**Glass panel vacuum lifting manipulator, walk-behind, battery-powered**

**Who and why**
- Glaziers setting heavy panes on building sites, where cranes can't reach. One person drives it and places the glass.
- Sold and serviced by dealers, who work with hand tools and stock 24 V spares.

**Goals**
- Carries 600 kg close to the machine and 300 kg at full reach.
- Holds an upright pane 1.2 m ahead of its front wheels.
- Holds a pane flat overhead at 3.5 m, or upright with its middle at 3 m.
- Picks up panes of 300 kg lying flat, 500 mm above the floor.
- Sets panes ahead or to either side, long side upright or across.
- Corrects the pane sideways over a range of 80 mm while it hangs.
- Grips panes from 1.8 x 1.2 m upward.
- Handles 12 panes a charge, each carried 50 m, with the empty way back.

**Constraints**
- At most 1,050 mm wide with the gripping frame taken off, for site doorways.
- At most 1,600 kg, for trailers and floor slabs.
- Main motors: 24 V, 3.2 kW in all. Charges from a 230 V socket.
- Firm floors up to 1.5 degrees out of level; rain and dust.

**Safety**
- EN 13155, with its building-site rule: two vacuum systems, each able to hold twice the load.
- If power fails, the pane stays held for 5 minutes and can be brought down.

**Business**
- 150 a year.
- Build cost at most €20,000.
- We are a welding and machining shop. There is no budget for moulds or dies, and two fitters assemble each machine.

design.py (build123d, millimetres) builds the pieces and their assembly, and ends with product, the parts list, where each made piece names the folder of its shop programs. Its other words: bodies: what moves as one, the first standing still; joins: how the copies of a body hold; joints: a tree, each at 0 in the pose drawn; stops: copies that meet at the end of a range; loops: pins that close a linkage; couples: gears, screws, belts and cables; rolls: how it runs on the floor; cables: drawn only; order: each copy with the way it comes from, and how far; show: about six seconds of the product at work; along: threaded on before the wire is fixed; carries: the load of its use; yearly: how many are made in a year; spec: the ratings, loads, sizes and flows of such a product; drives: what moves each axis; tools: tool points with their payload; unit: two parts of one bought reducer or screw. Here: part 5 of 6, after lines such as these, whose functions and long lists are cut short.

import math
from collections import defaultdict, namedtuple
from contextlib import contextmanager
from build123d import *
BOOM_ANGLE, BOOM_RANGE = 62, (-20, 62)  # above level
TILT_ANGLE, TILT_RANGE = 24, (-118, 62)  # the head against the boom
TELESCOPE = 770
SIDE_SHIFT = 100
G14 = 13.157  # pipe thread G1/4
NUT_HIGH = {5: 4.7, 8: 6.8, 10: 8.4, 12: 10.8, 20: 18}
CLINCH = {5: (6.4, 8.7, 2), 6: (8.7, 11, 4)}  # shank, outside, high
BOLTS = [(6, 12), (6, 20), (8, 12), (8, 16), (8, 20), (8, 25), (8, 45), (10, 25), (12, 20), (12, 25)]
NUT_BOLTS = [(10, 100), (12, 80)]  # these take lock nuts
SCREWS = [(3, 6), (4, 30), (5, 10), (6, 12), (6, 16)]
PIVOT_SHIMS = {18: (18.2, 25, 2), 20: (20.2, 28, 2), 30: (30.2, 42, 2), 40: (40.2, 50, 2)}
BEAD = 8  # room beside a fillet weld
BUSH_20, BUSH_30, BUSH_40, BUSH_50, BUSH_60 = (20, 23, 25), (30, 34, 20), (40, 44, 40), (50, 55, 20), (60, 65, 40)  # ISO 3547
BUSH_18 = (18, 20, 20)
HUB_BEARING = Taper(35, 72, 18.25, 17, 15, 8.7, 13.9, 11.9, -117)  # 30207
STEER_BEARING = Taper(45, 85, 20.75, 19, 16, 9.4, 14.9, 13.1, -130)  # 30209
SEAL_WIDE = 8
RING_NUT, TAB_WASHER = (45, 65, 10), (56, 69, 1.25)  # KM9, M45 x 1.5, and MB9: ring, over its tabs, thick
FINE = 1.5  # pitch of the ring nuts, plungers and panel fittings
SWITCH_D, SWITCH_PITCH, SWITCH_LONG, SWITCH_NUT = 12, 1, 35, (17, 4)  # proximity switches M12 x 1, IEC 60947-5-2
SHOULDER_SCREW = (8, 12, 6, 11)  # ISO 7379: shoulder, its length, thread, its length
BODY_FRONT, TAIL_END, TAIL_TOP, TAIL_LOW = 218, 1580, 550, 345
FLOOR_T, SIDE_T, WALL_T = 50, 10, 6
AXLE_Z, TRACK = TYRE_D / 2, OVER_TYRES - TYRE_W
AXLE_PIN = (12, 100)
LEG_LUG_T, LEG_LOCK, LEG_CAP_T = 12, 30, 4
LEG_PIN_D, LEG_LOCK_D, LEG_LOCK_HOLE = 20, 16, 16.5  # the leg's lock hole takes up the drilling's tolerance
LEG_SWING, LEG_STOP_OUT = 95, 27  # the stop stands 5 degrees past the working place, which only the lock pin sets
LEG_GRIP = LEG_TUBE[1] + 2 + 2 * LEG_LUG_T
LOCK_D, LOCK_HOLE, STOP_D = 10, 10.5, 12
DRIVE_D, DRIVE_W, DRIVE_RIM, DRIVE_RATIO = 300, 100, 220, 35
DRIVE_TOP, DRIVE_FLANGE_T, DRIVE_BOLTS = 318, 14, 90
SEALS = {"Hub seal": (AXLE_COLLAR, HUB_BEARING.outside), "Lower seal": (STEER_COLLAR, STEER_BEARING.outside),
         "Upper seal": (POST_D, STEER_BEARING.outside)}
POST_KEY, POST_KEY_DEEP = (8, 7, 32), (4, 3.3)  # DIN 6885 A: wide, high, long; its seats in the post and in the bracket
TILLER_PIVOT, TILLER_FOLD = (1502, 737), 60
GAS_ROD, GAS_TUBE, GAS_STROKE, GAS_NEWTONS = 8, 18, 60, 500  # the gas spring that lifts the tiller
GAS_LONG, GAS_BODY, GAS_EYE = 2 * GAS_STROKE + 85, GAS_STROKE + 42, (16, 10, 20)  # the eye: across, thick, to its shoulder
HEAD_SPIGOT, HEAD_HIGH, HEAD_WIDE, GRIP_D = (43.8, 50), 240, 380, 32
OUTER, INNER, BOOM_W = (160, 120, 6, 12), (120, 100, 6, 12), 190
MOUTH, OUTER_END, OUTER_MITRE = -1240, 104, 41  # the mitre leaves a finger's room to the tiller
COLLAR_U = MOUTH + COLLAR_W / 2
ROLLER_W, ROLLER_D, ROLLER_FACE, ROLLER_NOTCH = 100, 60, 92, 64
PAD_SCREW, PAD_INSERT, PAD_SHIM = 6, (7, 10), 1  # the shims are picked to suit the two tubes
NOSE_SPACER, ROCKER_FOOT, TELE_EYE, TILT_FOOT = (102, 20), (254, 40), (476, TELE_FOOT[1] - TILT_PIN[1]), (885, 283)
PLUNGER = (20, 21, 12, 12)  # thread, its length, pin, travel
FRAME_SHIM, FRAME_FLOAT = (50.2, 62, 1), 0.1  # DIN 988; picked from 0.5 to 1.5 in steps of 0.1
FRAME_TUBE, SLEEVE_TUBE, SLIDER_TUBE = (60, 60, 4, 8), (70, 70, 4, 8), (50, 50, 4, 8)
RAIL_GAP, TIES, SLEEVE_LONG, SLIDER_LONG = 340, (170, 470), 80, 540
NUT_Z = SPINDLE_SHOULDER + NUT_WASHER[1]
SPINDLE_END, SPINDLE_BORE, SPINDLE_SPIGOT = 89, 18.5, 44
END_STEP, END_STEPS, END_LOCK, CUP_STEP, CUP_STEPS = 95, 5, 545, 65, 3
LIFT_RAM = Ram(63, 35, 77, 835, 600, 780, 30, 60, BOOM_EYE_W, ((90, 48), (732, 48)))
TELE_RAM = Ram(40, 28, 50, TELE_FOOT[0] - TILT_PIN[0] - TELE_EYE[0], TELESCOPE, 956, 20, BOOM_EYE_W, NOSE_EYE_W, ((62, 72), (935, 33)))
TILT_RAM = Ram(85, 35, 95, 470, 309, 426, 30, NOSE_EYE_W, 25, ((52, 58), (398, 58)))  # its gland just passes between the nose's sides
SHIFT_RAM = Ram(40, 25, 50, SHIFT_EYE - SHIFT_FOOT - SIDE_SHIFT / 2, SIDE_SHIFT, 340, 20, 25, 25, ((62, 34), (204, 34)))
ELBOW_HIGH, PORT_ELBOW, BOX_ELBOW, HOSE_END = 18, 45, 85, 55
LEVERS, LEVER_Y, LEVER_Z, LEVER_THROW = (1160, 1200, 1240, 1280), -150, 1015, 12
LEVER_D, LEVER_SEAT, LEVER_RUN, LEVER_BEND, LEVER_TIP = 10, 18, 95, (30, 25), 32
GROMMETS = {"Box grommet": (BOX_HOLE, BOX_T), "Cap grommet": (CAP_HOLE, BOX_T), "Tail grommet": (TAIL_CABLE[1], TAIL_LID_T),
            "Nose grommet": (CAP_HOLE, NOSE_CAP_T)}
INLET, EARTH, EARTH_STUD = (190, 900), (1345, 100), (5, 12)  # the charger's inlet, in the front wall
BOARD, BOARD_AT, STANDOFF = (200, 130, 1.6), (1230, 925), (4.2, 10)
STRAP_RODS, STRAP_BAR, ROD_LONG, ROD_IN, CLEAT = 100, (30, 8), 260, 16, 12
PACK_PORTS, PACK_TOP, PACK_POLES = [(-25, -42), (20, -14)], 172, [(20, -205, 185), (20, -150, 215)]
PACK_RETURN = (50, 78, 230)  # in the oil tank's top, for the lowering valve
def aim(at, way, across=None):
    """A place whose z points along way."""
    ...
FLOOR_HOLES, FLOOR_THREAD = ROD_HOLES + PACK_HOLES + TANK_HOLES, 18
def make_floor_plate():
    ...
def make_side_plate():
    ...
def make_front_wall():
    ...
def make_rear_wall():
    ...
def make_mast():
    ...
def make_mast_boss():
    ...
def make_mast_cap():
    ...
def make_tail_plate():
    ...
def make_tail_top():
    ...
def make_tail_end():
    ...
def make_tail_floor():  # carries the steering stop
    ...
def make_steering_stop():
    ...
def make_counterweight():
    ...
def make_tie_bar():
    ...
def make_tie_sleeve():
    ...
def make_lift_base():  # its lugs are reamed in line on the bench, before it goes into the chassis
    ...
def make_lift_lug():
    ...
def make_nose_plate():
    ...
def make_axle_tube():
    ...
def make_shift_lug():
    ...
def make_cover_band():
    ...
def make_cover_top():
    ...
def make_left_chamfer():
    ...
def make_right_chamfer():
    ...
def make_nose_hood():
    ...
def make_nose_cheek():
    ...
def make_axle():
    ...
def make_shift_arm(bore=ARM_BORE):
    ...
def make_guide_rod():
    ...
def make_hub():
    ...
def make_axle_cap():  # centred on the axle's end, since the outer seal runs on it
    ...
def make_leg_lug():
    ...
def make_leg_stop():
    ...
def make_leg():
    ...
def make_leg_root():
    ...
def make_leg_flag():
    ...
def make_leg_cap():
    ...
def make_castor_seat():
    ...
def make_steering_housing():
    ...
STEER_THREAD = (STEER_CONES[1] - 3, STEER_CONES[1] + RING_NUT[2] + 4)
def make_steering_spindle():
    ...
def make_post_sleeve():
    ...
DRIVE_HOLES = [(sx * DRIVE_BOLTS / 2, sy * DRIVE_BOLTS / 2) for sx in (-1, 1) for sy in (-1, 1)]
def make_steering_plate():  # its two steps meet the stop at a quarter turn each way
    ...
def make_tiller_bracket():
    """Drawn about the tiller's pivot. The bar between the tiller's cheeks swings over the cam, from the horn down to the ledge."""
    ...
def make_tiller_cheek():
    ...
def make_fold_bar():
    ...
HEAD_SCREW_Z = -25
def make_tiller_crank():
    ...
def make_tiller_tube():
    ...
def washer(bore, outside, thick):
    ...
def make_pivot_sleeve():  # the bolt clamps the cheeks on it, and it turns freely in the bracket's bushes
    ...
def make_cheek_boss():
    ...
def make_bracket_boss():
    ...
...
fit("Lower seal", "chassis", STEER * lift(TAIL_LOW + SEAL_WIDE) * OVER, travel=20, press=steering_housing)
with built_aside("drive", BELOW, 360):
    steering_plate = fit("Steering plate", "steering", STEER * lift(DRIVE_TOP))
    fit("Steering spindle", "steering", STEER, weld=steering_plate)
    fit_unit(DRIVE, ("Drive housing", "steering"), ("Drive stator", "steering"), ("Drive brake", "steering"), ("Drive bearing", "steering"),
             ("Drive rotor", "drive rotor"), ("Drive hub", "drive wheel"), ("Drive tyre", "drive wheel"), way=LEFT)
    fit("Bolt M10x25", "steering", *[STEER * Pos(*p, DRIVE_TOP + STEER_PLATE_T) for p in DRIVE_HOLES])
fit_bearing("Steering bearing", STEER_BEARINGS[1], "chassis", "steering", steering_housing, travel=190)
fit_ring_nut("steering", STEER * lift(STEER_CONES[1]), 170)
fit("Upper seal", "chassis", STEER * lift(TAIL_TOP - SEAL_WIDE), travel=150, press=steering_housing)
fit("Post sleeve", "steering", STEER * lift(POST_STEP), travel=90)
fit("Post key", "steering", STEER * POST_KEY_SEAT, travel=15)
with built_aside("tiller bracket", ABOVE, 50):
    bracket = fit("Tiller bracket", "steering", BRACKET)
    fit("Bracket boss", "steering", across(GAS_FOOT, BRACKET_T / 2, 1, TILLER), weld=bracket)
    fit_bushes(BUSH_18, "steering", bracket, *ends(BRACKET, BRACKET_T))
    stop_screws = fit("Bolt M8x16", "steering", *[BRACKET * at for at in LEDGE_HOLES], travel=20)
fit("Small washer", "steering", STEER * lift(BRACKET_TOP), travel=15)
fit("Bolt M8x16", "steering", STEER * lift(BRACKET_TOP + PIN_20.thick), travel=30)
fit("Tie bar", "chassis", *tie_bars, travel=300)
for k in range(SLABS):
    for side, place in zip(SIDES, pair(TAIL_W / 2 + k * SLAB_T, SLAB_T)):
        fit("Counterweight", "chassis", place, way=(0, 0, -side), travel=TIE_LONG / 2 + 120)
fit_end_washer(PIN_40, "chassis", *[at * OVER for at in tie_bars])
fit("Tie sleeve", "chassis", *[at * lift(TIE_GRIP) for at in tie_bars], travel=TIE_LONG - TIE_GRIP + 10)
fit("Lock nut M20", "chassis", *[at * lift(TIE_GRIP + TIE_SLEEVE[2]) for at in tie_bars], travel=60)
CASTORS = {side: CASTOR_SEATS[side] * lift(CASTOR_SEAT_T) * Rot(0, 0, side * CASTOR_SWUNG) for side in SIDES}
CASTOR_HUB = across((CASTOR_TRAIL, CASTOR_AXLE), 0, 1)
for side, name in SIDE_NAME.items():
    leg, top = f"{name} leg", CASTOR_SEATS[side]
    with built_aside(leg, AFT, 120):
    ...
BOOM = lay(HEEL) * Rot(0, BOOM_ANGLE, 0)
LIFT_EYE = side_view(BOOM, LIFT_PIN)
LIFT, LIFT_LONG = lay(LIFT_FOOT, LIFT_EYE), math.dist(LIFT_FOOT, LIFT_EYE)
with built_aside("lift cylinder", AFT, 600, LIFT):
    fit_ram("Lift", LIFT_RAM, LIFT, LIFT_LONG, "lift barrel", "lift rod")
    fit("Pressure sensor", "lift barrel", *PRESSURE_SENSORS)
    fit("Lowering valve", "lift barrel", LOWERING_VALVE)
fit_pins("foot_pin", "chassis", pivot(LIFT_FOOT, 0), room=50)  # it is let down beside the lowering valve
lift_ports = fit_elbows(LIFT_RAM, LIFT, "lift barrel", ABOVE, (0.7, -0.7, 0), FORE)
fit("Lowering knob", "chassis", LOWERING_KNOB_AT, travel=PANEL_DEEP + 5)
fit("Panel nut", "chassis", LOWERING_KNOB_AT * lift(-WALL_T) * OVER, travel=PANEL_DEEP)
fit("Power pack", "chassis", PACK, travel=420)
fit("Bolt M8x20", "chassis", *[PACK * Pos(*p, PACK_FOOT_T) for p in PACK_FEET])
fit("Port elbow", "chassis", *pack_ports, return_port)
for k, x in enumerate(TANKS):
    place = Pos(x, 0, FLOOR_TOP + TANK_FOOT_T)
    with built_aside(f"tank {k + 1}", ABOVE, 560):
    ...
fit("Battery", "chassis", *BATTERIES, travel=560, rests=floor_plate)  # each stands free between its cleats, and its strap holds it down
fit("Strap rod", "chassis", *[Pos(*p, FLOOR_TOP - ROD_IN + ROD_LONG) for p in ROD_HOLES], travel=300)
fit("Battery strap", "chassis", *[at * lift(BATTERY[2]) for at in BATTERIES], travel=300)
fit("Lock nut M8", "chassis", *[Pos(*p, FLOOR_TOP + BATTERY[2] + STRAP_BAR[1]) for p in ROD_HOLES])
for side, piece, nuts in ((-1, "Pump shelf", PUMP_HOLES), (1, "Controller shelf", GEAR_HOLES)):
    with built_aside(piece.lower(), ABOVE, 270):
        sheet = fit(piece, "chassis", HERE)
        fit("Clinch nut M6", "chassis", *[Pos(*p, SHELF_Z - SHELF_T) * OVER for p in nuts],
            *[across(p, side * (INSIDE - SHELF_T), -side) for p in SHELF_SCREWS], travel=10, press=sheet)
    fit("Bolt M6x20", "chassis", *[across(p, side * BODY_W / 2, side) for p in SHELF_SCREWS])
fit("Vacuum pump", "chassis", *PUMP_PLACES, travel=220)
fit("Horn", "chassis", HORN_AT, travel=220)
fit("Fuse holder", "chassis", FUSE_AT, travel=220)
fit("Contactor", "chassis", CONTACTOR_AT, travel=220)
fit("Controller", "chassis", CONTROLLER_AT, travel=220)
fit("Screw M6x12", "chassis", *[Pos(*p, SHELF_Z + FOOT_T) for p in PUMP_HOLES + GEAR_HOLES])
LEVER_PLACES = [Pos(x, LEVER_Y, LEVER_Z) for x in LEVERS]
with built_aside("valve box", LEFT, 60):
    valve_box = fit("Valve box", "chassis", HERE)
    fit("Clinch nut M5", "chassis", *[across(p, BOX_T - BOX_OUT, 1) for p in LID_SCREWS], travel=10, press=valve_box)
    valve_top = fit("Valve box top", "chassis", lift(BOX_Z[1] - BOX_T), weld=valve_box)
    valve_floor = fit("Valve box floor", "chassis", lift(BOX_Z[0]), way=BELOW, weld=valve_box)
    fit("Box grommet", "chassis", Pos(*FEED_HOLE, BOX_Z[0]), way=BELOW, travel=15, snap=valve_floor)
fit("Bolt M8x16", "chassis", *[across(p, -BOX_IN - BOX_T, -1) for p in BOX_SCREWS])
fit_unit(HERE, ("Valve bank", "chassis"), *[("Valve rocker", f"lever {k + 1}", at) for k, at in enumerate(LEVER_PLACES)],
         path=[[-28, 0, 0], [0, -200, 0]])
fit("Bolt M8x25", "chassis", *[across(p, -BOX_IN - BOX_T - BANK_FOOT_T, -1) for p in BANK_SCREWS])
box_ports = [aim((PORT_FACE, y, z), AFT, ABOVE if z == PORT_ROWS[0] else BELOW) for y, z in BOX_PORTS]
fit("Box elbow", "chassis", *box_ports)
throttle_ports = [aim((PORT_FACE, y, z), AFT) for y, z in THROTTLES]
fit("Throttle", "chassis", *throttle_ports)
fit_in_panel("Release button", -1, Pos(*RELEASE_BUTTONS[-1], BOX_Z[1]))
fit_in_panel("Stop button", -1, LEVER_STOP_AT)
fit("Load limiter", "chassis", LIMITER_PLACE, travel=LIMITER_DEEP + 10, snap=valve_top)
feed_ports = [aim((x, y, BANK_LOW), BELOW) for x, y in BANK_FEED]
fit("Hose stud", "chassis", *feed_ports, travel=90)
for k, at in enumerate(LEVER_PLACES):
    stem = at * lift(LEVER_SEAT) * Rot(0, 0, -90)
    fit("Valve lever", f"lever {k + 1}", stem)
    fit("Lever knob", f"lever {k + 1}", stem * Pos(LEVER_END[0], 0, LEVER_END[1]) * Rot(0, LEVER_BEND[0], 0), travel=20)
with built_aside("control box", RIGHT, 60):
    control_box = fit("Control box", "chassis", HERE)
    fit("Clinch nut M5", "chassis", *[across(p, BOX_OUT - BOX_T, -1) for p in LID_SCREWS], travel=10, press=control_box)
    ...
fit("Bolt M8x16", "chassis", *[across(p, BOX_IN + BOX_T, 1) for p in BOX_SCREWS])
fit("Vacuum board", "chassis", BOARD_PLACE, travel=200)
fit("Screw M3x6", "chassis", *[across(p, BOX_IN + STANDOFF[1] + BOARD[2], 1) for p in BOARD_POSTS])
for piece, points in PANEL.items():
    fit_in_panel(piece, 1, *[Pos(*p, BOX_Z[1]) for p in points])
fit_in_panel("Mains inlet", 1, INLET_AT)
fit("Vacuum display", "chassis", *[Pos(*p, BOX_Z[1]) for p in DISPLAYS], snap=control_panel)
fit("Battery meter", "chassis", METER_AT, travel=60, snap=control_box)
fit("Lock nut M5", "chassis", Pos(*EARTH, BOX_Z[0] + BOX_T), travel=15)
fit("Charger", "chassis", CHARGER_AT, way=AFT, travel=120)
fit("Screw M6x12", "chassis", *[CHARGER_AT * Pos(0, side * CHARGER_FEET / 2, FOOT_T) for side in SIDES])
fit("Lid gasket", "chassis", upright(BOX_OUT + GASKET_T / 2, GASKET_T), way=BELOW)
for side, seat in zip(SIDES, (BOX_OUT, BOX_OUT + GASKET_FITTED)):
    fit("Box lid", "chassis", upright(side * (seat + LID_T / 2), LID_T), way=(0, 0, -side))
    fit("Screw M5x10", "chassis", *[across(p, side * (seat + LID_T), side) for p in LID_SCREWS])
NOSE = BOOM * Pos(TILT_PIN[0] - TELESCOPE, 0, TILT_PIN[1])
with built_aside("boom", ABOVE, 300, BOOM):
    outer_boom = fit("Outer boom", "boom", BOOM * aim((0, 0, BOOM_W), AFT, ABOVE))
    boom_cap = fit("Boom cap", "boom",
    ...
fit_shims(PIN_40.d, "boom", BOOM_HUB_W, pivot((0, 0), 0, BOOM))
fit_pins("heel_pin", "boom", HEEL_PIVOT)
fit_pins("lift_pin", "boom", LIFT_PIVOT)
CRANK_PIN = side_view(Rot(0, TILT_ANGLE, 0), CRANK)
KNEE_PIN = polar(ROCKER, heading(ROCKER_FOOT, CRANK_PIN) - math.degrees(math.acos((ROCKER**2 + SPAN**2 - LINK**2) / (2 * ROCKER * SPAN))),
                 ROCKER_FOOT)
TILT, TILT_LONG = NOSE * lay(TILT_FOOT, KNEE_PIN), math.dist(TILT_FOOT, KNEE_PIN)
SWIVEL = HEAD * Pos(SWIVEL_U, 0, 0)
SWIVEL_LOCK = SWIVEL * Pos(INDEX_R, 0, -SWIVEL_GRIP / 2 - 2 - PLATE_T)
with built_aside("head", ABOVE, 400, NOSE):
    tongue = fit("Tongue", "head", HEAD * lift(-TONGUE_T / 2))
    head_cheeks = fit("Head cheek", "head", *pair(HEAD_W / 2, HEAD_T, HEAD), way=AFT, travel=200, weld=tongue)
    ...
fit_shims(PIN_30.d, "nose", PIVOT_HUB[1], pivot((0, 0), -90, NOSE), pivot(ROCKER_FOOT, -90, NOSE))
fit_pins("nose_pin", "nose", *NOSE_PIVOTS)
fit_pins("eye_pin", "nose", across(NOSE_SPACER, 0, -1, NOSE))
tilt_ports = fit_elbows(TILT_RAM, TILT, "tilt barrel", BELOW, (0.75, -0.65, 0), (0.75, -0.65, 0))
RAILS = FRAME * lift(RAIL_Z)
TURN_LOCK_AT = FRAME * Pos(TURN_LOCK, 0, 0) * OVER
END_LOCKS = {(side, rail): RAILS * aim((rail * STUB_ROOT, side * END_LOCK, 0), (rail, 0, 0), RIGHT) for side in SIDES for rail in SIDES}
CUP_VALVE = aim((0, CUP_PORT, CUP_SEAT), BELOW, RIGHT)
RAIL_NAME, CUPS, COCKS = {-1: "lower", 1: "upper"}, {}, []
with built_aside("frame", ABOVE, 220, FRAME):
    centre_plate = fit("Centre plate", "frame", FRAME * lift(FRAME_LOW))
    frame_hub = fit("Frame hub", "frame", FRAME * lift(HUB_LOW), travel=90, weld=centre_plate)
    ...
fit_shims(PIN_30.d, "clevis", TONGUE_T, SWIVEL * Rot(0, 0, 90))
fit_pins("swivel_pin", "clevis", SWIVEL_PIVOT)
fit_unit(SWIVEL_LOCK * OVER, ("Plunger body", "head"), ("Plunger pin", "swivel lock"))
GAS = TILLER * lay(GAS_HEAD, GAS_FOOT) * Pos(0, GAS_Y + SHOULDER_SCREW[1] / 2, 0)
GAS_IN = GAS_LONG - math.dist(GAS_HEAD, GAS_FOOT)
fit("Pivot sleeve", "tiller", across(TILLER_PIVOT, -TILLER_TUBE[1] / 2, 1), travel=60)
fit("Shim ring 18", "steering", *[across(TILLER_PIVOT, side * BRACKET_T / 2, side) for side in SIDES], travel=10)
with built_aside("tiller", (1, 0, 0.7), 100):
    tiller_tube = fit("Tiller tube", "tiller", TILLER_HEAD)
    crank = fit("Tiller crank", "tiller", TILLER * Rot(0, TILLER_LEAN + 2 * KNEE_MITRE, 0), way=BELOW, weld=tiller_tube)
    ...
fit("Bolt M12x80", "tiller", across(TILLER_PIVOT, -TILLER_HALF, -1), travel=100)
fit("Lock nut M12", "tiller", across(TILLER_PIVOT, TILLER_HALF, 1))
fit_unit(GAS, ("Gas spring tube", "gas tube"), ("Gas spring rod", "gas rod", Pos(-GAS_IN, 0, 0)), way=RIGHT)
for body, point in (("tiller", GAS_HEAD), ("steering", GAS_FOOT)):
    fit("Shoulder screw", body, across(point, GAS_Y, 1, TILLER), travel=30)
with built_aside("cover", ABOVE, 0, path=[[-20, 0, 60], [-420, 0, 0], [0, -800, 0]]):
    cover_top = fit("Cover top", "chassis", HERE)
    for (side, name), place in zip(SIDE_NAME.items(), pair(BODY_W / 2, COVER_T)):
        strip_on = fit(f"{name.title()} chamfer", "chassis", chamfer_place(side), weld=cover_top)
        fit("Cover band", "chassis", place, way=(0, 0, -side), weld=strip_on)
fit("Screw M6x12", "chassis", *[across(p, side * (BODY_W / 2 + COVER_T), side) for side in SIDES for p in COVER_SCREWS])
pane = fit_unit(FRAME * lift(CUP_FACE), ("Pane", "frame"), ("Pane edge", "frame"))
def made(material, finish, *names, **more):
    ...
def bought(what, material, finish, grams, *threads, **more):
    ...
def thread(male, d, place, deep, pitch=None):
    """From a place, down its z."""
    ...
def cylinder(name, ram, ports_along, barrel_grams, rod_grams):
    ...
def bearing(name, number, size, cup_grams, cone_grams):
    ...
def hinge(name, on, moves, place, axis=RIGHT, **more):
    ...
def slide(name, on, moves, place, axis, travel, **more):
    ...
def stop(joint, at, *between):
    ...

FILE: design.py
def drive(joint, name, rated, peak, speed):  # the brake is the load-holding valves, which only the pump's pressure opens
    return {"joint": joint, "by": [f"{name} barrel-1", f"{name} rod-1"], "rated": rated, "peak": peak, "speed": speed, "brake": True}


MAGENTA, BLACK, STEEL, BRIGHT = "#c8287f paint", "#1e2428 paint", "structural steel S355", "zinc steel"
STUD, PANEL_STUD = thread(True, G14, HERE, 10), thread(True, PANEL_THREAD[0], HERE, PANEL_THREAD[1], FINE)
DRIVE_UNIT = f"drive wheel 300 x 100 with 24 V 1200 W brushless motor, planetary gearbox {DRIVE_RATIO}:1, Hall sensors and spring brake"
TILLER_UNIT = "pallet truck tiller head with 0-5 V butterfly throttle, belly switch and horn button"
POWER_PACK = "hydraulic power pack 24 V 2000 W, gear pump 6 L/min, relief valve 180 bar, 10 L tank"
VALVE_BANK = "four-spool hand valve 20 L/min with spring centring, port relief valves, pump switch and two cut-off valves 24 V 18 W"
WHEEL = "solid rubber wheel 400 x 100 on a steel rim, 5 holes on 120"
CASTOR = "extra heavy swivel castor, 100 mm polyurethane wheel on an iron centre, 500 kg rolling, 1000 kg standing"
CUP = "vacuum cup 300 mm with rocker bracket"
CUP_COCK = "mini ball valve G1/4 with 6 mm tube spigot"
UNION = "two-way rotary union for vacuum, M20 x 1.5"
INDEX = "index plunger M20x1.5, short thread, pin 12, travel 12, with rest position"
GAS_SPRING = f"gas spring {GAS_ROD}/{GAS_TUBE} with eyes, stroke {GAS_STROKE}, {GAS_LONG} long, {GAS_NEWTONS} N, damped at its end"
LOCKED = "with thread lock patch"
GLASS = "insulating glass unit 6-8-6 with edge tape"
LIFT_OUT, TILT_OUT = LIFT_LONG - LIFT_RAM.closed, TILT_LONG - TILT_RAM.closed
PAYLOAD, PAYLOAD_OUT, PANE_KG, RELIEF = 600, 300, 88, 180


def copies(piece, shape):
    return [place * shape for place in PLACES[piece]]


if __name__ == "__main__":
    assembly = Compound(children=[
        *copies("Floor plate", make_floor_plate()),  # Floor plate
        *copies("Lift base", make_lift_base()),  # Lift base
        *copies("Lift lug", make_lift_lug()),  # Lift lug
        *copies("Pin keeper", make_pin_keeper()),  # Pin keeper
        *copies("Battery cleat", make_battery_cleat()),  # Battery cleat
        *copies("Front wall", make_front_wall()),  # Front wall
        *copies("Nose plate", make_nose_plate()),  # Nose plate
        *copies("Axle tube", make_axle_tube()),  # Axle tube
        *copies("Shift lug", make_shift_lug()),  # Shift lug
        *copies("Mast", make_mast()),  # Mast
        *copies("Mast boss", make_mast_boss()),  # Mast boss
        *copies("Mast cap", make_mast_cap()),  # Mast cap
        *copies("Tail plate", make_tail_plate()),  # Tail plate
        *copies("Tail floor", make_tail_floor()),  # Tail floor
        *copies("Steering stop", make_steering_stop()),  # Steering stop
        *copies("Tail top", make_tail_top()),  # Tail top
        *copies("Steering housing", make_steering_housing()),  # Steering housing
        *copies("Tail end", make_tail_end()),  # Tail end
        *copies("Rear wall", make_rear_wall()),  # Rear wall
        *copies("Side plate", make_side_plate()),  # Side plate
        *copies("Leg lug", make_leg_lug()),  # Leg lug
        *copies("Leg stop", make_leg_stop()),  # Leg stop
        *copies("Tail grommet", make_grommet(*GROMMETS["Tail grommet"])),  # Tail grommet
        *copies("Proximity switch", make_proximity_switch()),  # Proximity switch
        *copies("Switch nut", make_switch_nut()),  # Switch nut
        *copies("Bush 60", make_bush(*BUSH_60)),  # Bush 60
        *copies("Bush 40", make_bush(*BUSH_40)),  # Bush 40
        *copies("Shift barrel", make_barrel(SHIFT_RAM, RIGHT)),  # Shift barrel
        *copies("Shift rod", make_piston_rod(SHIFT_RAM)),  # Shift rod
        *copies("Shift pin", make_shift_pin()),  # Shift pin
        *copies("Shim ring 20", washer(*PIVOT_SHIMS[20])),  # Shim ring 20
        *copies("Small washer", make_small_washer()),  # Small washer
        *copies("Bolt M8x20", make_hex_bolt(8, 20)),  # Bolt M8x20
        *copies("Port elbow", make_elbow(PORT_ELBOW)),  # Port elbow
        *copies("Shift arm", make_shift_arm()),  # Shift arm
        *copies("Guide rod", make_guide_rod()),  # Guide rod
        *copies("Axle", make_axle()),  # Axle
        *copies("Axle pin", make_spring_pin(*AXLE_PIN)),  # Axle pin
        *copies("Nose hood", make_nose_hood()),  # Nose hood
        *copies("Nose cheek", make_nose_cheek()),  # Nose cheek
        *copies("Screw M6x12", make_button_screw(6, 12)),  # Screw M6x12
        *copies("Hub", make_hub()),  # Hub
        *copies("Hub bearing cup", make_bearing_cup(HUB_BEARING)),  # Hub bearing cup
        *copies("Hub bearing cone", make_bearing_cone(HUB_BEARING)),  # Hub bearing cone
        *copies("Hub seal", make_seal(*SEALS["Hub seal"])),  # Hub seal
        *copies("Shim ring", make_shim_ring()),  # Shim ring
        *copies("Axle cap", make_axle_cap()),  # Axle cap
        *copies("Front rim", make_front_rim()),  # Front rim
        *copies("Front tyre", make_front_tyre()),  # Front tyre
        *copies("Bolt M12x20", make_hex_bolt(12, 20)),  # Bolt M12x20
        *copies("Steering bearing cup", make_bearing_cup(STEER_BEARING)),  # Steering bearing cup
        *copies("Steering bearing cone", make_bearing_cone(STEER_BEARING)),  # Steering bearing cone
        *copies("Lower seal", make_seal(*SEALS["Lower seal"])),  # Lower seal
        *copies("Steering plate", make_steering_plate()),  # Steering plate
        *copies("Steering spindle", make_steering_spindle()),  # Steering spindle
        *copies("Drive housing", make_drive_housing()),  # Drive housing
        *copies("Drive stator", make_drive_stator()),  # Drive stator
        *copies("Drive brake", make_drive_brake()),  # Drive brake
        *copies("Drive bearing", make_drive_bearing()),  # Drive bearing
        *copies("Drive rotor", make_drive_rotor()),  # Drive rotor
        *copies("Drive hub", make_drive_hub()),  # Drive hub
        *copies("Drive tyre", make_drive_tyre()),  # Drive tyre
        *copies("Bolt M10x25", make_hex_bolt(10, 25)),  # Bolt M10x25
        *copies("Tab washer", make_tab_washer()),  # Tab washer
        *copies("Ring nut", make_ring_nut()),  # Ring nut
        *copies("Upper seal", make_seal(*SEALS["Upper seal"])),  # Upper seal
        *copies("Post sleeve", make_post_sleeve()),  # Post sleeve
        *copies("Tiller bracket", make_tiller_bracket()),  # Tiller bracket
        *copies("Bracket boss", make_bracket_boss()),  # Bracket boss
        *copies("Bush 18", make_bush(*BUSH_18)),  # Bush 18
        *copies("Post key", make_post_key()),  # Post key
        *copies("Bolt M8x16", make_hex_bolt(8, 16)),  # Bolt M8x16
        *copies("Tie bar", make_tie_bar()),  # Tie bar
        *copies("Counterweight", make_counterweight()),  # Counterweight
        *copies("Large washer", make_large_washer()),  # Large washer
        *copies("Bolt M12x25", make_hex_bolt(12, 25)),  # Bolt M12x25
        *copies("Tie sleeve", make_tie_sleeve()),  # Tie sleeve
        *copies("Lock nut M20", make_lock_nut(20)),  # Lock nut M20
        *copies("Leg", make_leg()),  # Leg
        *copies("Leg root", make_leg_root()),  # Leg root
        *copies("Leg flag", make_leg_flag()),  # Leg flag
        *copies("Leg cap", make_leg_cap()),  # Leg cap
        *copies("Castor seat", make_castor_seat()),  # Castor seat
        *copies("Castor plate", make_castor_plate()),  # Castor plate
        *copies("Castor fork", make_castor_fork()),  # Castor fork
        *copies("Castor wheel", make_castor_wheel()),  # Castor wheel
        *copies("Bolt M8x12", make_hex_bolt(8, 12)),  # Bolt M8x12
        *copies("Bolt M8x25", make_hex_bolt(8, 25)),  # Bolt M8x25
        *copies("Leg pin", make_lock_pin(LEG_PIN_D, LEG_GRIP)),  # Leg pin
        *copies("Leg lock pin", make_lock_pin(LEG_LOCK_D, LEG_GRIP)),  # Leg lock pin
        *copies("Lift barrel", make_barrel(LIFT_RAM, ABOVE)),  # Lift barrel
        *copies("Lift rod", make_piston_rod(LIFT_RAM)),  # Lift rod
        *copies("Foot pin", make_foot_pin()),  # Foot pin
        *copies("Middle washer", make_middle_washer()),  # Middle washer
        *copies("Pressure sensor", make_port_unit(24)),  # Pressure sensor
        *copies("Lowering valve", make_lowering_valve()),  # Lowering valve
        *copies("Lowering knob", make_lowering_knob()),  # Lowering knob
        *copies("Power pack", make_power_pack()),  # Power pack
        *copies("Tank shell", make_tank_shell()),  # Tank shell
        *copies("Tank foot", make_tank_foot()),  # Tank foot
        *copies("Tank lid", make_tank_lid()),  # Tank lid
        *copies("Check valve", make_port_unit(30)),  # Check valve
        *copies("Vacuum switch", make_port_unit(26)),  # Vacuum switch
        *copies("Release valve", make_release_valve()),  # Release valve
        *copies("Battery", make_battery()),  # Battery
        *copies("Strap rod", make_threaded_rod()),  # Strap rod
        *copies("Battery strap", make_battery_strap()),  # Battery strap
        *copies("Lock nut M8", make_lock_nut(8)),  # Lock nut M8
        *copies("Pump shelf", make_pump_shelf()),  # Pump shelf
        *copies("Clinch nut M6", make_clinch_nut(6)),  # Clinch nut M6
        *copies("Bolt M6x20", make_hex_bolt(6, 20)),  # Bolt M6x20
        *copies("Controller shelf", make_controller_shelf()),  # Controller shelf
        *copies("Vacuum pump", make_vacuum_pump()),  # Vacuum pump
        *copies("Fuse holder", make_fuse_holder()),  # Fuse holder
        *copies("Horn", make_horn()),  # Horn
        *copies("Contactor", make_contactor()),  # Contactor
        *copies("Controller", make_controller()),  # Controller
        *copies("Valve box", make_valve_box()),  # Valve box
        *copies("Clinch nut M5", make_clinch_nut(5)),  # Clinch nut M5
        *copies("Valve box top", make_valve_box_top()),  # Valve box top
        *copies("Valve box floor", make_valve_box_floor()),  # Valve box floor
        *copies("Box grommet", make_grommet(*GROMMETS["Box grommet"])),  # Box grommet
        *copies("Valve bank", make_valve_bank()),  # Valve bank
        *copies("Valve rocker", make_valve_rocker()),  # Valve rocker
        *copies("Box elbow", make_elbow(BOX_ELBOW)),  # Box elbow
        *copies("Throttle", make_throttle()),  # Throttle
        *copies("Load limiter", make_load_limiter()),  # Load limiter
        *copies("Hose stud", make_hose_stud()),  # Hose stud
        *copies("Valve lever", make_valve_lever()),  # Valve lever
        *copies("Lever knob", make_lever_knob()),  # Lever knob
        *copies("Control box", make_control_box()),  # Control box
        *copies("Control panel", make_control_panel()),  # Control panel
        *copies("Control box floor", make_control_box_floor()),  # Control box floor

        *copies("Earth stud", make_earth_stud()),  # Earth stud
        *copies("Standoff", make_standoff()),  # Standoff
        *copies("Vacuum board", make_vacuum_board()),  # Vacuum board
        *copies("Screw M3x6", make_button_screw(3, 6)),  # Screw M3x6
        *copies("Stop button", make_stop_button()),  # Stop button
        *copies("Panel nut", make_panel_nut()),  # Panel nut
        *copies("Alarm lamp", make_alarm_lamp()),  # Alarm lamp
        *copies("Key switch", make_key_switch()),  # Key switch
        *copies("Release button", make_release_button()),  # Release button
        *copies("Grip button", make_push_button()),  # Grip button
        *copies("Vacuum display", make_vacuum_display()),  # Vacuum display
        *copies("Battery meter", make_battery_meter()),  # Battery meter
        *copies("Mains inlet", make_mains_inlet()),  # Mains inlet
        *copies("Lock nut M5", make_lock_nut(5)),  # Lock nut M5
        *copies("Charger", make_charger()),  # Charger
        *copies("Lid gasket", make_lid_gasket()),  # Lid gasket
        *copies("Box lid", make_box_lid()),  # Box lid
        *copies("Screw M5x10", make_button_screw(5, 10)),  # Screw M5x10
        *copies("Outer boom", make_outer_boom()),  # Outer boom
        *copies("Boom cap", make_boom_cap()),  # Boom cap
        *copies("Heel plate", make_heel_plate()),  # Heel plate
        *copies("Lift plate", make_lift_plate()),  # Lift plate
        *copies("Lift tie", make_lift_tie()),  # Lift tie
        *copies("Collar ear", make_collar_ear()),  # Collar ear
        *copies("Collar strap", make_collar_strap()),  # Collar strap
        *copies("Cap grommet", make_grommet(*GROMMETS["Cap grommet"])),  # Cap grommet
        *copies("Side pad", make_side_pad()),  # Side pad
        *copies("Inner boom", make_inner_boom()),  # Inner boom
        *copies("Nose side", make_nose_side()),  # Nose side
        *copies("Nose cap", make_nose_cap()),  # Nose cap
        *copies("Wire post", make_wire_post()),  # Wire post
        *copies("Nose grommet", make_grommet(*GROMMETS["Nose grommet"])),  # Nose grommet
        *copies("Pad shim", make_pad_shim()),  # Pad shim
        *copies("Tail pad", make_tail_pad()),  # Tail pad
        *copies("Pad sleeve", make_pad_sleeve()),  # Pad sleeve
        *copies("Sunk screw M6x20", make_sunk_screw(6, 20)),  # Sunk screw M6x20
        *copies("Mouth pad", make_mouth_pad()),  # Mouth pad
        *copies("Pad insert", make_pad_insert()),  # Pad insert
        *copies("Sunk screw M6x25", make_sunk_screw(6, 25)),  # Sunk screw M6x25
        *copies("Boom roller", make_boom_roller()),  # Boom roller
        *copies("Bush 20", make_bush(*BUSH_20)),  # Bush 20
        *copies("Telescope barrel", make_barrel(TELE_RAM, LEFT)),  # Telescope barrel
        *copies("Telescope rod", make_piston_rod(TELE_RAM)),  # Telescope rod
        *copies("Boom pin", make_boom_pin()),  # Boom pin
        *copies("Eye pin", make_eye_pin()),  # Eye pin
        *copies("Clamp half", make_clamp_half()),  # Clamp half
        *copies("Oil pipe", make_oil_pipe()),  # Oil pipe
        *copies("Pipe union", make_pipe_union()),  # Pipe union
        *copies("Bolt M8x45", make_hex_bolt(8, 45)),  # Bolt M8x45
        *copies("Boom sensor", make_boom_sensor()),  # Boom sensor
        *copies("Shim ring 40", washer(*PIVOT_SHIMS[40])),  # Shim ring 40
        *copies("Heel pin", make_heel_pin()),  # Heel pin
        *copies("Lift pin", make_lift_pin()),  # Lift pin
        *copies("Tongue", make_tongue()),  # Tongue
        *copies("Head cheek", make_head_cheek()),  # Head cheek
        *copies("Flat keeper", make_flat_keeper()),  # Flat keeper
        *copies("Lock bridge", make_lock_bridge()),  # Lock bridge
        *copies("Pivot hub", make_pivot_hub()),  # Pivot hub
        *copies("Bush 30", make_bush(*BUSH_30)),  # Bush 30
        *copies("Link spacer", make_link_spacer()),  # Link spacer
        *copies("Curved link", make_curved_link()),  # Curved link
        *copies("Link pin", make_link_pin()),  # Link pin
        *copies("Sunk washer", make_sunk_washer()),  # Sunk washer
        *copies("Rocker", make_rocker()),  # Rocker
        *copies("Tilt barrel", make_barrel(TILT_RAM, BELOW)),  # Tilt barrel
        *copies("Tilt rod", make_piston_rod(TILT_RAM)),  # Tilt rod
        *copies("Shim ring 30", washer(*PIVOT_SHIMS[30])),  # Shim ring 30
        *copies("Nose pin", make_nose_pin()),  # Nose pin
        *copies("Centre plate", make_centre_plate()),  # Centre plate
        *copies("Frame hub", make_frame_hub()),  # Frame hub
        *copies("Rail", make_rail()),  # Rail
        *copies("Inner tie", make_inner_tie()),  # Inner tie
        *copies("Outer tie", make_outer_tie()),  # Outer tie
        *copies("Middle arm", make_middle_arm()),  # Middle arm
        *copies("Arm plug", make_arm_plug()),  # Arm plug
        *copies("Back plate", make_back_plate()),  # Back plate
        *copies("Bush 50", make_bush(*BUSH_50)),  # Bush 50
        *copies("Clevis disc", make_clevis_disc()),  # Clevis disc
        *copies("Frame spindle", make_frame_spindle()),  # Frame spindle
        *copies("Clevis ear", make_clevis_ear()),  # Clevis ear
        *copies("Clevis peg", make_clevis_peg()),  # Clevis peg
        *copies("Thrust washer", make_thrust_washer()),  # Thrust washer
        *copies("Shim ring 50", washer(*FRAME_SHIM)),  # Shim ring 50
        *copies("Nut washer", make_nut_washer()),  # Nut washer
        *copies("Union stem", make_union_stem()),  # Union stem
        *copies("Union ring", make_union_ring()),  # Union ring
        *copies("Bolt M6x12", make_hex_bolt(6, 12)),  # Bolt M6x12
        *copies("Plunger body", make_plunger_body()),  # Plunger body
        *copies("Plunger pin", make_plunger_pin()),  # Plunger pin
        *copies("Manifold", make_manifold()),  # Manifold
        *copies("Screw M4x30", make_button_screw(4, 30)),  # Screw M4x30
        *copies("Cup spring", make_cup_spring()),  # Cup spring
        *copies("Cup bracket", make_cup_bracket()),  # Cup bracket
        *copies("Cup pad", make_cup_pad()),  # Cup pad
        *copies("Bolt M10x100", make_hex_bolt(10, 100)),  # Bolt M10x100
        *copies("Lock nut M10", make_lock_nut(10)),  # Lock nut M10
        *copies("Cup valve", make_cup_valve()),  # Cup valve
        *copies("Valve handle", make_valve_handle()),  # Valve handle
        *copies("End arm", make_end_arm()),  # End arm
        *copies("Arm sleeve", make_arm_sleeve()),  # Arm sleeve
        *copies("Sleeve rim", make_sleeve_rim()),  # Sleeve rim
        *copies("Slider", make_slider()),  # Slider
        *copies("End lock pin", make_lock_pin(LOCK_D, FRAME_TUBE[0])),  # End lock pin
        *copies("Swivel pin", make_swivel_pin()),  # Swivel pin
        *copies("Pivot sleeve", make_pivot_sleeve()),  # Pivot sleeve
        *copies("Shim ring 18", washer(*PIVOT_SHIMS[18])),  # Shim ring 18
        *copies("Tiller tube", make_tiller_tube()),  # Tiller tube
        *copies("Tiller crank", make_tiller_crank()),  # Tiller crank
        *copies("Tiller cheek", make_tiller_cheek()),  # Tiller cheek
        *copies("Cheek boss", make_cheek_boss()),  # Cheek boss
        *copies("Fold bar", make_fold_bar()),  # Fold bar
        *copies("Tiller head", make_tiller_head()),  # Tiller head
        *copies("Tiller lid", make_tiller_lid()),  # Tiller lid
        *copies("Horn button", make_horn_button()),  # Horn button
        *copies("Belly button", make_belly_button()),  # Belly button
        *copies("Side button", make_side_button()),  # Side button
        *copies("Thumb wheel", make_thumb_wheel()),  # Thumb wheel
        *copies("Screw M6x16", make_button_screw(6, 16)),  # Screw M6x16
        *copies("Bolt M12x80", make_hex_bolt(12, 80)),  # Bolt M12x80
        *copies("Lock nut M12", make_lock_nut(12)),  # Lock nut M12
        *copies("Gas spring tube", make_gas_spring_tube()),  # Gas spring tube
        *copies("Gas spring rod", make_gas_spring_rod()),  # Gas spring rod
        *copies("Shoulder screw", make_shoulder_screw()),  # Shoulder screw
        *copies("Cover top", make_cover_top()),  # Cover top
        *copies("Left chamfer", make_left_chamfer()),  # Left chamfer
        *copies("Cover band", make_cover_band()),  # Cover band
        *copies("Right chamfer", make_right_chamfer()),  # Right chamfer
        *copies("Pane", make_pane()),  # Pane
        *copies("Pane edge", make_pane_edge()),  # Pane edge
    ])

product = {
    "name": "Glass panel vacuum lifting robot, 600 kg",
    "yearly": 150,
    "pieces": {
        **made(STEEL, MAGENTA, "Battery cleat", "Lift base", "Lift lug", "Front wall", "Nose plate", "Axle tube", "Shift lug", "Mast",
               "Mast boss", "Mast cap", "Tail plate", "Tail floor", "Steering stop", "Tail top", "Steering housing", "Tail end",
               "Rear wall", "Side plate", "Leg lug", "Leg stop", "Shift arm", "Guide rod", "Leg", "Leg root", "Leg cap", "Castor seat",
               "Outer boom", "Boom cap", "Heel plate", "Lift plate", "Lift tie", "Collar ear", "Collar strap", "Pin keeper",
               "Flat keeper", "Tongue", "Head cheek", "Lock bridge", "Pivot hub", "Rocker", "Centre plate", "Frame hub", "Rail",
               "Inner tie", "Outer tie", "Middle arm", "Back plate", "Clevis disc", "Clevis ear", "Clevis peg", "End arm", "Arm sleeve",
               "Sleeve rim", "Slider", "Leg flag"),
        **made(STEEL, MAGENTA, "Frame spindle", threads=[thread(True, RING_NUT[0], lift(SPINDLE_END), SPINDLE_END - NUT_Z, FINE),
                                                         thread(False, UNION_THREAD[0], lift(SPINDLE_END), UNION_THREAD[1] + 3, FINE)]),
        **made(STEEL, MAGENTA, "Floor plate", threads=[thread(False, 8, Pos(*p, FLOOR_T), FLOOR_THREAD) for p in FLOOR_HOLES]),
        **made(STEEL, BLACK, "Inner boom", "Nose side", "Hub", "Tiller bracket", "Tiller tube", "Tiller crank", "Tiller cheek",
               "Cheek boss", "Bracket boss", "Fold bar", "Tank shell", "Tank foot", "Tank lid", "Battery strap", "Oil pipe", "Wire post"),
        **made("wear steel 450 HB", MAGENTA, "Curved link"),  # 360 MPa in the bow with the head right back
        **made("mild steel S235", BLACK, "Counterweight", "Tie sleeve", "Pump shelf", "Controller shelf"),
        **made("steel DC01", BLACK, "Nose hood", "Nose cheek", "Cover top", "Cover band", "Valve box", "Valve box top", "Valve box floor",
               "Control box", "Control panel", "Control box floor", "Box lid"),
        **made("steel DC01", "#7f8a94 paint", "Left chamfer", "Right chamfer"),
        **made(STEEL, BRIGHT, "Steering plate", "Small washer", "Middle washer", "Large washer", "Sunk washer", "Valve lever",
               "Link spacer", "Pad shim", "Post sleeve"),
        **made("stainless steel 303", "stainless steel", "Pivot sleeve"),
        **made(STEEL, BRIGHT, "Steering spindle",
               threads=[thread(True, RING_NUT[0], lift(STEER_THREAD[1]), STEER_THREAD[1] - STEER_THREAD[0], FINE)]),
        **made("steel C45", BRIGHT, "Tie bar", "Axle cap", "Boom roller"),
        **made("alloy steel 42CrMo4", "chrome", *[name.replace("_", " ").capitalize() for name in PINS]),
        **made("hardened shaft steel", "chrome", "Axle"),
        **made("acetal (POM)", "white plastic", "Side pad", "Tail pad", "Mouth pad", "Thrust washer"),
        **made("phosphor bronze", "bronze", "Nut washer"),
        **made("spring steel", BRIGHT, "Cup spring"),
        **made("foam", "black rubber", "Lid gasket"),
        **made("FR4", "green", "Vacuum board"),
        **made("stainless steel 303", "stainless steel", "Pad sleeve"),
        **made(STEEL, BLACK, "Nose cap"),
        # Screws without a lock nut are bought with a polyamide patch on the thread (DIN 267-28), which locks again after service.
        **{f"Bolt M{d}x{long}": {"bought": f"ISO4017 M{d}x{long} {LOCKED}"} for d, long in BOLTS},
        **{f"Bolt M{d}x{long}": {"bought": f"ISO4017 M{d}x{long}"} for d, long in NUT_BOLTS},
        **{f"Screw M{d}x{long}": {"bought": f"ISO7380 M{d}x{long} {LOCKED}"} for d, long in SCREWS},
        **{f"Sunk screw M6x{long}": {"bought": f"ISO10642 M6x{long} {LOCKED}"} for long in (20, 25)},
        **{f"Lock nut M{d}": {"bought": f"ISO7040 M{d}"} for d in NUT_HIGH},
        "Axle pin": bought("slotted spring pin ISO 8752 12 x 100, heavy duty, 104 kN", "spring steel", "oiled spring steel", 54),
        "Post key": bought("parallel key DIN6885 A {} x {} x {}, steel C45".format(*POST_KEY), "steel C45", "bright steel", 13),
        **{f"Clinch nut M{d}": {"bought": f"CLINCH M{d}"} for d in CLINCH},
        "Earth stud": {"bought": "STUD M{}x{}".format(*EARTH_STUD)},
        "Pad insert": {"bought": f"INSERT M{PAD_SCREW}x{PAD_INSERT[1]}"},
        "Shim ring": bought("shim ring 20 x 28 x 0.5, steel, DIN 988", "steel", "steel", 1),
        **{f"Shim ring {d}": bought(f"shim ring {d} x {outside} x {thick}, steel, DIN 988", "steel", "steel", round(0.14 * d * thick))
           for d, (_, outside, thick) in {**PIVOT_SHIMS, 50: FRAME_SHIM}.items()},
        "Tab washer": bought("tab washer MB9, DIN 5406", "steel", "steel", 15),
        "Gas spring tube": bought(GAS_SPRING, "steel", BLACK, 110),
        "Gas spring rod": bought(GAS_SPRING, "steel, hard chromed", "chrome", 55),
        "Shoulder screw": bought("shoulder screw ISO 7379 {} x {}, M{}, 12.9".format(*SHOULDER_SCREW), "steel", "blackened steel", 12,
                                 thread(True, SHOULDER_SCREW[2], HERE, SHOULDER_SCREW[3])),
        "Arm plug": bought("ribbed plug for square tube 60 x 60 x 4", "LDPE", "black plastic", 16),
        "Strap rod": {"bought": f"ROD M8x{ROD_LONG}"},
        "Standoff": {"bought": f"STANDOFF M3x{STANDOFF[1]}"},
        "Ring nut": bought("shaft nut KM9, M45 x 1.5", "steel", "steel", 120,
                           thread(False, RING_NUT[0], lift(RING_NUT[2]), RING_NUT[2], FINE)),
        **{f"Bush {d}": bought(f"wrapped composite bush {d} x {outside} x {long}", "steel, bronze and PTFE", "bronze",
                               round(0.006 * (outside**2 - d**2) * long))
           for d, outside, long in (BUSH_18, BUSH_20, BUSH_30, BUSH_40, BUSH_50, BUSH_60)},
        **{name: bought(f"rotary shaft seal {shaft} x {outside} x {SEAL_WIDE}, type A, nbr", "rubber NBR", "black rubber", 30)
           for name, (shaft, outside) in SEALS.items()},
        **{name: bought(f"grommet for a {hole} mm hole in {thick} mm", "rubber EPDM", "black rubber", 10)
           for name, (hole, thick) in GROMMETS.items()},
        **bearing("Hub bearing", 30207, HUB_BEARING, 106, 214),
        **bearing("Steering bearing", 30209, STEER_BEARING, 158, 322),
        "Leg pin": bought(f"detent pin {LEG_PIN_D} x {LEG_GRIP} with ring, hardened", "stainless steel 420", "stainless steel", 310),
        "Leg lock pin": bought(f"detent pin {LEG_LOCK_D} x {LEG_GRIP} with ring, hardened", "stainless steel 420", "stainless steel", 190),
        "End lock pin": bought(f"detent pin {LOCK_D} x {FRAME_TUBE[0]} with ring, stainless", "stainless steel 304", "stainless steel", 51),
        "Plunger body": bought(INDEX, "steel", BRIGHT, 55, thread(True, PLUNGER[0], HERE, PLUNGER[1], FINE)),
        "Plunger pin": bought(INDEX, "steel, with a PA6 knob", "black plastic", 60),
        "Front rim": bought(WHEEL, "steel", "#2b3136 paint", 5200),
        "Front tyre": bought(WHEEL, "rubber", "#26292c rubber", 9800),
        "Castor plate": bought(CASTOR, "steel", BLACK, 600),
        "Castor fork": bought(CASTOR, "steel", BLACK, 700),
        "Castor wheel": bought(CASTOR, "polyurethane on cast iron", "#e8a020 plastic", 900),
        "Drive housing": bought(DRIVE_UNIT, "ductile iron", BLACK, 14000,
                                *[thread(False, 10, aim((x, DRIVE_REACH, z), RIGHT), DRIVE_FLANGE_T) for x, z in DRIVE_HOLES]),
        "Drive stator": bought(DRIVE_UNIT, "steel and copper", "copper", 4800),
        "Drive rotor": bought(DRIVE_UNIT, "steel and magnets", "steel", 2700),
        "Drive brake": bought(DRIVE_UNIT, "steel", BRIGHT, 2400),
        "Drive bearing": bought(DRIVE_UNIT, "bearing steel 100Cr6", "ground steel", 1300),
        "Drive hub": bought(DRIVE_UNIT, "cast iron", BLACK, 8500),
        "Drive tyre": bought(DRIVE_UNIT, "polyurethane", "#e0a030 plastic", 3700),
        "Tiller head": bought(TILLER_UNIT, "PA6-GF30", "#24282c plastic", 1300,
                              *[thread(False, 6, aim((0, side * HEAD_SPIGOT[0] / 2, HEAD_SCREW_Z), (0, side, 0)), 14) for side in SIDES]),
        "Tiller lid": bought(TILLER_UNIT, "PA6-GF30", "#7d8a94 plastic", 150),
        "Thumb wheel": bought(TILLER_UNIT, "PA6-GF30", "#f07820 plastic", 50),
        "Horn button": bought(TILLER_UNIT, "PA6-GF30", "#f07820 plastic", 15),
        "Side button": bought(TILLER_UNIT, "PA6-GF30", "#7d8a94 plastic", 12),
        "Belly button": bought(TILLER_UNIT, "PA6-GF30", "#d83038 plastic", 80),
        **cylinder("Lift", LIFT_RAM, ABOVE, 12500, 8300),
        **cylinder("Telescope", TELE_RAM, LEFT, 7400, 6000),
        **cylinder("Tilt", TILT_RAM, BELOW, 9100, 4950),
        **cylinder("Shift", SHIFT_RAM, RIGHT, 2900, 1600),
        "Port elbow": bought("adjustable hose elbow G1/4 with O-ring and crimped sleeve, 250 bar", "steel", "brass", 85, STUD),
        "Box elbow": bought("long swivel hose elbow G1/4 with O-ring and crimped sleeve, 250 bar", "steel", "brass", 130, STUD),
        "Hose stud": bought("hose fitting G1/4 with O-ring and crimped sleeve, 250 bar", "steel", "brass", 80, STUD),
        "Throttle": bought("adjustable flow control valve, pressure compensated, G1/4 cartridge, 250 bar", "steel", "brass", 60, STUD),
        "Pressure sensor": bought("oil pressure transducer G1/4, 0 to 250 bar, 4-20 mA, 24 V", "steel", BRIGHT, 120, STUD),
        "Lowering valve": bought("cable-pull emergency lowering valve G1/4 with swivel hose sleeve, spring shut, 0.8 mm orifice, 250 bar",
                                 "steel", BRIGHT, 210, STUD),
        "Lowering knob": bought("pull knob for a 22 mm hole, with its Bowden cable", "steel, with a PA6 knob", "red plastic", 120,
                                PANEL_STUD),
        "Pipe union": bought("cutting-ring union 12L with crimped hose sleeve", "steel", BRIGHT, 95),
        "Clamp half": bought("twin pipe clamp half 12 mm", "PP", "black plastic", 40),
        "Valve bank": bought(VALVE_BANK, "cast iron", BLACK, 15000,
                             *[thread(False, G14, at, 12) for at in box_ports + throttle_ports + feed_ports]),
        "Valve rocker": bought(VALVE_BANK, "steel", BRIGHT, 55, thread(False, LEVER_D, lift(LEVER_SEAT + LEVER_THREAD - 1), LEVER_THREAD)),
        "Lever knob": bought(f"tapered knob M{LEVER_D}", "bakelite", "black plastic", 15, thread(False, LEVER_D, lift(2), 13)),
        "Power pack": bought(POWER_PACK, "steel, with its oil", BLACK, 26500,
                             *[thread(False, G14, Pos(*p, PACK_TOP), 12) for p in PACK_PORTS], thread(False, G14, Pos(*PACK_RETURN), 12)),
        "Cup bracket": bought(CUP, "aluminium A356", "aluminium", 1700, thread(False, G14, CUP_VALVE, 10)),
        "Cup pad": bought(CUP, "rubber NBR", "#c9c6c0 rubber", 1300),
        "Cup valve": bought(CUP_COCK, "brass", "nickel", 55, thread(True, G14, HERE, 9)),
        "Valve handle": bought(CUP_COCK, "brass, with a PA6 grip", "#d85a20 plastic", 12),
        "Manifold": bought("four-way push-in manifold for 6 mm tube", "aluminium", "aluminium", 150),
        "Union stem": bought(UNION, "stainless steel 304", "stainless steel", 140,
                             thread(True, UNION_THREAD[0], HERE, UNION_THREAD[1], FINE)),
        "Union ring": bought(UNION, "aluminium", "aluminium", 130),
        "Vacuum pump": bought("diaphragm vacuum pump 24 V 2.5 A, 32 L/min, -85 kPa", "aluminium", "aluminium", 1500),
        "Check valve": bought("vacuum check valve with filter, G1/4", "brass", "nickel", 110, STUD),
        "Vacuum switch": bought("vacuum switch G1/4 with 1-5 V signal and two outputs: pump on at -65 and off at -70, good beyond -60 kPa",
                                "brass", "black plastic", 90, STUD),
        "Release valve": bought("3/2 impulse solenoid valve G1/4, two coils 24 V 5 W, stays as set without power", "aluminium",
                                "black plastic", 160, STUD, thread(False, G14, GAUGE_PORT, 12)),
        "Load limiter": bought("load moment limiter 24 V 5 W, 96 x 48, with display, buzzer, level sensor and four relay outputs 2 A, IP65",
                               "ABS", "black plastic", 240),
        "Boom sensor": bought("draw-wire length sensor 2.5 m with inclinometer, 4-20 mA, 24 V, IP67", "aluminium", "black plastic", 380),
        "Proximity switch": bought("inductive proximity switch M12 x 1, flush, 4 mm, normally open, 24 V 0.2 A, IP67", "brass", "nickel",
                                   22, thread(True, SWITCH_D, HERE, SWITCH_THREAD, SWITCH_PITCH)),
        "Switch nut": bought("thin nut M12 x 1", "brass", "nickel", 4,
                             thread(False, SWITCH_D, lift(SWITCH_NUT[1]), SWITCH_NUT[1], SWITCH_PITCH)),
        "Battery": bought("sealed lead-acid battery 12 V 120 Ah", "ABS", "#34383c plastic", 35000),
        "Fuse holder": bought("fuse block 32 V with a bolt-down fuse 175 A and blade fuses 25 A and 15 A", "PA6", "black plastic", 180),
        "Contactor": bought("main contactor 24 V 200 A, coil 0.5 A", "PA6", "black plastic", 550),
        "Controller": bought("brushless traction controller 24 V 150 A with brake and horn outputs and creep, inhibit and tiller inputs",
                             "aluminium", "aluminium", 1300),
        "Horn": bought("electronic disc horn 24 V 0.5 A, 72 mm, 105 dB", "steel", BLACK, 200),
        "Charger": bought("potted battery charger 230 V to 24 V 18 A, IP65, with thermal cut-out, mains fuse and interlock contact",
                          "aluminium", "aluminium", 1600),
        "Stop button": bought("emergency stop button 22 mm, twist to release, 24 V 6 A", "PA6", "red plastic", 60, PANEL_STUD),
        "Key switch": bought("key switch 22 mm, off, on and a sprung third position, 24 V 6 A", "zinc", "chrome", 80, PANEL_STUD),
        "Release button": bought("push button 22 mm with guard, normally open, 24 V 6 A", "PA6", "yellow plastic", 45, PANEL_STUD),
        "Grip button": bought("push button 22 mm, normally open, 24 V 6 A", "PA6", "green plastic", 40, PANEL_STUD),
        "Mains inlet": bought("sealed panel plug 22 mm with cap and shrouded terminals, 2P+E, 250 V 10 A, IP67", "PA6", "black plastic", 35,
                              PANEL_STUD),
        "Alarm lamp": bought("signal lamp 22 mm with buzzer, 24 V 0.7 W", "PA6", "red plastic", 30, PANEL_STUD),
        "Panel nut": bought("panel nut M22 x 1.5", "PA6", "black plastic", 2,
                            thread(False, PANEL_THREAD[0], lift(PANEL_NUT[1]), PANEL_NUT[1], FINE)),
        "Vacuum display": bought("digital vacuum display 24 V, 1-5 V input, with panel seal, IP65", "ABS", "black plastic", 45),
        "Battery meter": bought("battery meter 24 V, 52 mm", "ABS", "white plastic", 70),
        "Pane": bought(GLASS, "glass", "clear", 86000, prop=True),
        "Pane edge": bought(GLASS, "PVC", "black plastic", 2000, prop=True),
    },

    "bodies": {"axle": BODIES["axle"], **BODIES},
    "joins": JOINS,
    "joints": [
        *[hinge(f"{name} wheel", "axle", f"{name} wheel", Pos(0, side * TRACK / 2, AXLE_Z)) for side, name in SIDE_NAME.items()],
        slide("side shift", "axle", "chassis", lift(AXLE_Z), RIGHT, (-SIDE_SHIFT / 2, SIDE_SHIFT / 2)),
        hinge("steering", "chassis", "steering", STEER * lift((TAIL_LOW + TAIL_TOP) / 2), ABOVE, range=[-90, 90], holds_by="hand"),
        hinge("travel", "steering", "drive wheel", DRIVE, BELOW),
        hinge("drive rotor", "steering", "drive rotor", DRIVE, BELOW),
        # Let go, the tiller rises to its stop: the gas spring gives 10 N m upright and 30 folded, against 5 and 21 of its weight.
        hinge("tiller", "steering", "tiller", TILLER, range=[0, TILLER_FOLD], holds_by=["Gas spring tube-1", "Gas spring rod-1"]),
        hinge("gas tube", "tiller", "gas tube", GAS),
        slide("gas rod", "gas tube", "gas rod", GAS, AFT, (GAS_IN - GAS_STROKE, GAS_IN)),
        hinge("lift", "chassis", "boom", BOOM, range=[angle - BOOM_ANGLE for angle in BOOM_RANGE]),
        hinge("lift barrel", "chassis", "lift barrel", LIFT),
        slide("lift rod", "lift barrel", "lift rod", LIFT, AFT, (-LIFT_OUT, LIFT_RAM.stroke - LIFT_OUT)),
        slide("telescope", "boom", "nose", BOOM * lay((MOUTH, BOOM_W)), FORE, (-TELESCOPE, 0)),
        hinge("roller", "boom", "roller", BOOM * lay((COLLAR_U, ROLLER_W))),
        hinge("tilt", "nose", "head", NOSE, range=[angle - TILT_ANGLE for angle in TILT_RANGE]),
        hinge("rocker", "nose", "rocker", NOSE * lay(ROCKER_FOOT)),
        *[hinge(f"{name} link", "head", f"{name} link", NOSE * lay(CRANK_PIN)) for name in SIDE_NAME.values()],
        hinge("tilt barrel", "nose", "tilt barrel", TILT),
        slide("tilt rod", "tilt barrel", "tilt rod", TILT, AFT, (-TILT_OUT, TILT_RAM.stroke - TILT_OUT)),
        slide("swivel lock", "head", "swivel lock", SWIVEL_LOCK, BELOW, (0, PLUNGER[3]), holds_by=["Plunger pin-2", "Plunger body-2"]),
        hinge("swivel", "head", "clevis", SWIVEL, ABOVE, range=[-90, 90], after={"swivel lock": PLUNGER[3]},
              holds_by=["Plunger pin-2", "Clevis ear-1"]),
        slide("rotation lock", "clevis", "rotation lock", TURN_LOCK_AT, ABOVE, (0, PLUNGER[3]),
              holds_by=["Plunger pin-1", "Plunger body-1"]),
        hinge("rotation", "clevis", "frame", RAILS, ABOVE, after={"rotation lock": PLUNGER[3]},
              holds_by=["Plunger pin-1", "Centre plate-1"]),
        *[slide(f"{SIDE_NAME[side]} {RAIL_NAME[rail]} lock", "frame", f"{SIDE_NAME[side]} {RAIL_NAME[rail]} lock", place, ABOVE,
                (0, FRAME_TUBE[0] + 15), loose=True) for (side, rail), place in END_LOCKS.items()],
        *[slide(f"{name} end", "frame", f"{name} end", RAILS * Pos(0, side * END_LOCK, 0), (0, side, 0), (-BEAD, SLIDER_LONG - 20),
                comes_out=True, holds_by=[f"End lock pin-{side + 2}", f"Slider-{side + 2}"]) for side, name in SIDE_NAME.items()],
        *[joint for k, (side, name) in enumerate(SIDE_NAME.items(), 1) for joint in (
            slide(f"{name} leg lock", "chassis", f"{name} leg lock", LEGS[side] * Pos(LEG_LOCK, 0, 0), ABOVE,
                  (0, LEG_GRIP + 20), loose=True),
            hinge(f"{name} leg", "chassis", f"{name} leg", LEGS[side], (0, 0, side), range=[0, LEG_SWING],
                  holds_by=[f"Leg lock pin-{k}", f"Leg-{k}"]),
            hinge(f"{name} castor", f"{name} leg", f"{name} castor", CASTORS[side], ABOVE, after={f"{name} leg": 90}),
            hinge(f"{name} castor wheel", f"{name} castor", f"{name} castor wheel", CASTORS[side] * CASTOR_HUB, ABOVE))],
        *[hinge(f"cock {k}", on, f"cock {k}", at * lift(COCK_Z), AFT, range=[0, 90], holds_by=[f"Valve handle-{k}", f"Cup valve-{k}"])
          for k, (on, at) in enumerate(COCKS, 1)],
        # Springs in the valve bank centre the levers
        *[hinge(f"lever {k}", "chassis", f"lever {k}", at, AFT, range=[-LEVER_THROW, LEVER_THROW], holds_by="hand")
          for k, at in enumerate(LEVER_PLACES, 1)],
    ],
    "stops": [
        *[stop("side shift", side * SIDE_SHIFT / 2, "Shift rod-1", "Shift barrel-1") for side in SIDES],
        *[stop("telescope", at, "Telescope rod-1", "Telescope barrel-1") for at in (-TELESCOPE, 0)],
        *[stop("steering", side * 90, "Steering plate-1", "Steering stop-1") for side in SIDES],
        stop("tiller", 0, "Fold bar-1", "Tiller bracket-1"), stop("tiller", TILLER_FOLD, "Fold bar-1", stop_screws[0]),
        stop("swivel", 90, "Clevis peg-1", "Tongue-1"), stop("swivel", -90, "Clevis peg-2", "Tongue-1"),
        *[stop(f"{name} leg", LEG_SWING, f"Leg-{k}", f"Leg stop-{k}") for k, name in enumerate(SIDE_NAME.values(), 1)],
    ],
    "loops": [
        {"between": ["lift rod", "boom"], "at": spot(lay(LIFT_EYE)), "axis": RIGHT},
        *[{"between": [body, "rocker"], "at": spot(NOSE * lay(KNEE_PIN)), "axis": RIGHT}
          for body in ("left link", "right link", "tilt rod")],
        {"between": ["gas rod", "steering"], "at": spot(GAS, (GAS_LONG - GAS_IN, 0, 0)), "axis": RIGHT},
    ],
    "couples": [{"follows": "drive rotor", "drive": "travel", "ratio": DRIVE_RATIO,
                 "between": ["Drive rotor-1", "Drive hub-1"], "unit": True}],
    "rolls": {"along": FORE, "wheels": [["left wheel", "Front tyre-1"], ["right wheel", "Front tyre-2"], ["travel", "Drive tyre-1"]],
              "driven_by": "travel"},
    "drives": [
        {"joint": "travel", "by": ["Drive stator-1", "Drive rotor-1"], "rated": 130, "peak": 350, "speed": 477, "brake": True},
        # Rated at 160 bar, peak at the main relief valve's 180; the throttles set the speeds. Lift and tilt change with the angle, so
        # each has one figure, simplified. Lift: 22 kN m level against 16 asked by the rated load, 15 at the top against 9.
        drive("lift", "Lift", 22000, 25000, 3),
        # Tilt, pulling: 7.1 to 10.1 kN m with the pane upright against 3.3 asked; 2.4 and 3.7 at the two ends against 1.8 and 2.4,
        # which with the pins' friction are 2.05 and 2.75. A port relief at 140 bar limits the push, for the rod.
        drive("tilt", "Tilt", 7100, 8000, 5),
        # Rated pulling; a port relief at 120 bar keeps the push to half of what would buckle the rod.
        drive("telescope", "Telescope", 10200, 11500, 50),
        drive("side shift", "Shift", 5400, 6100, 20),  # port reliefs at 80 bar
    ],
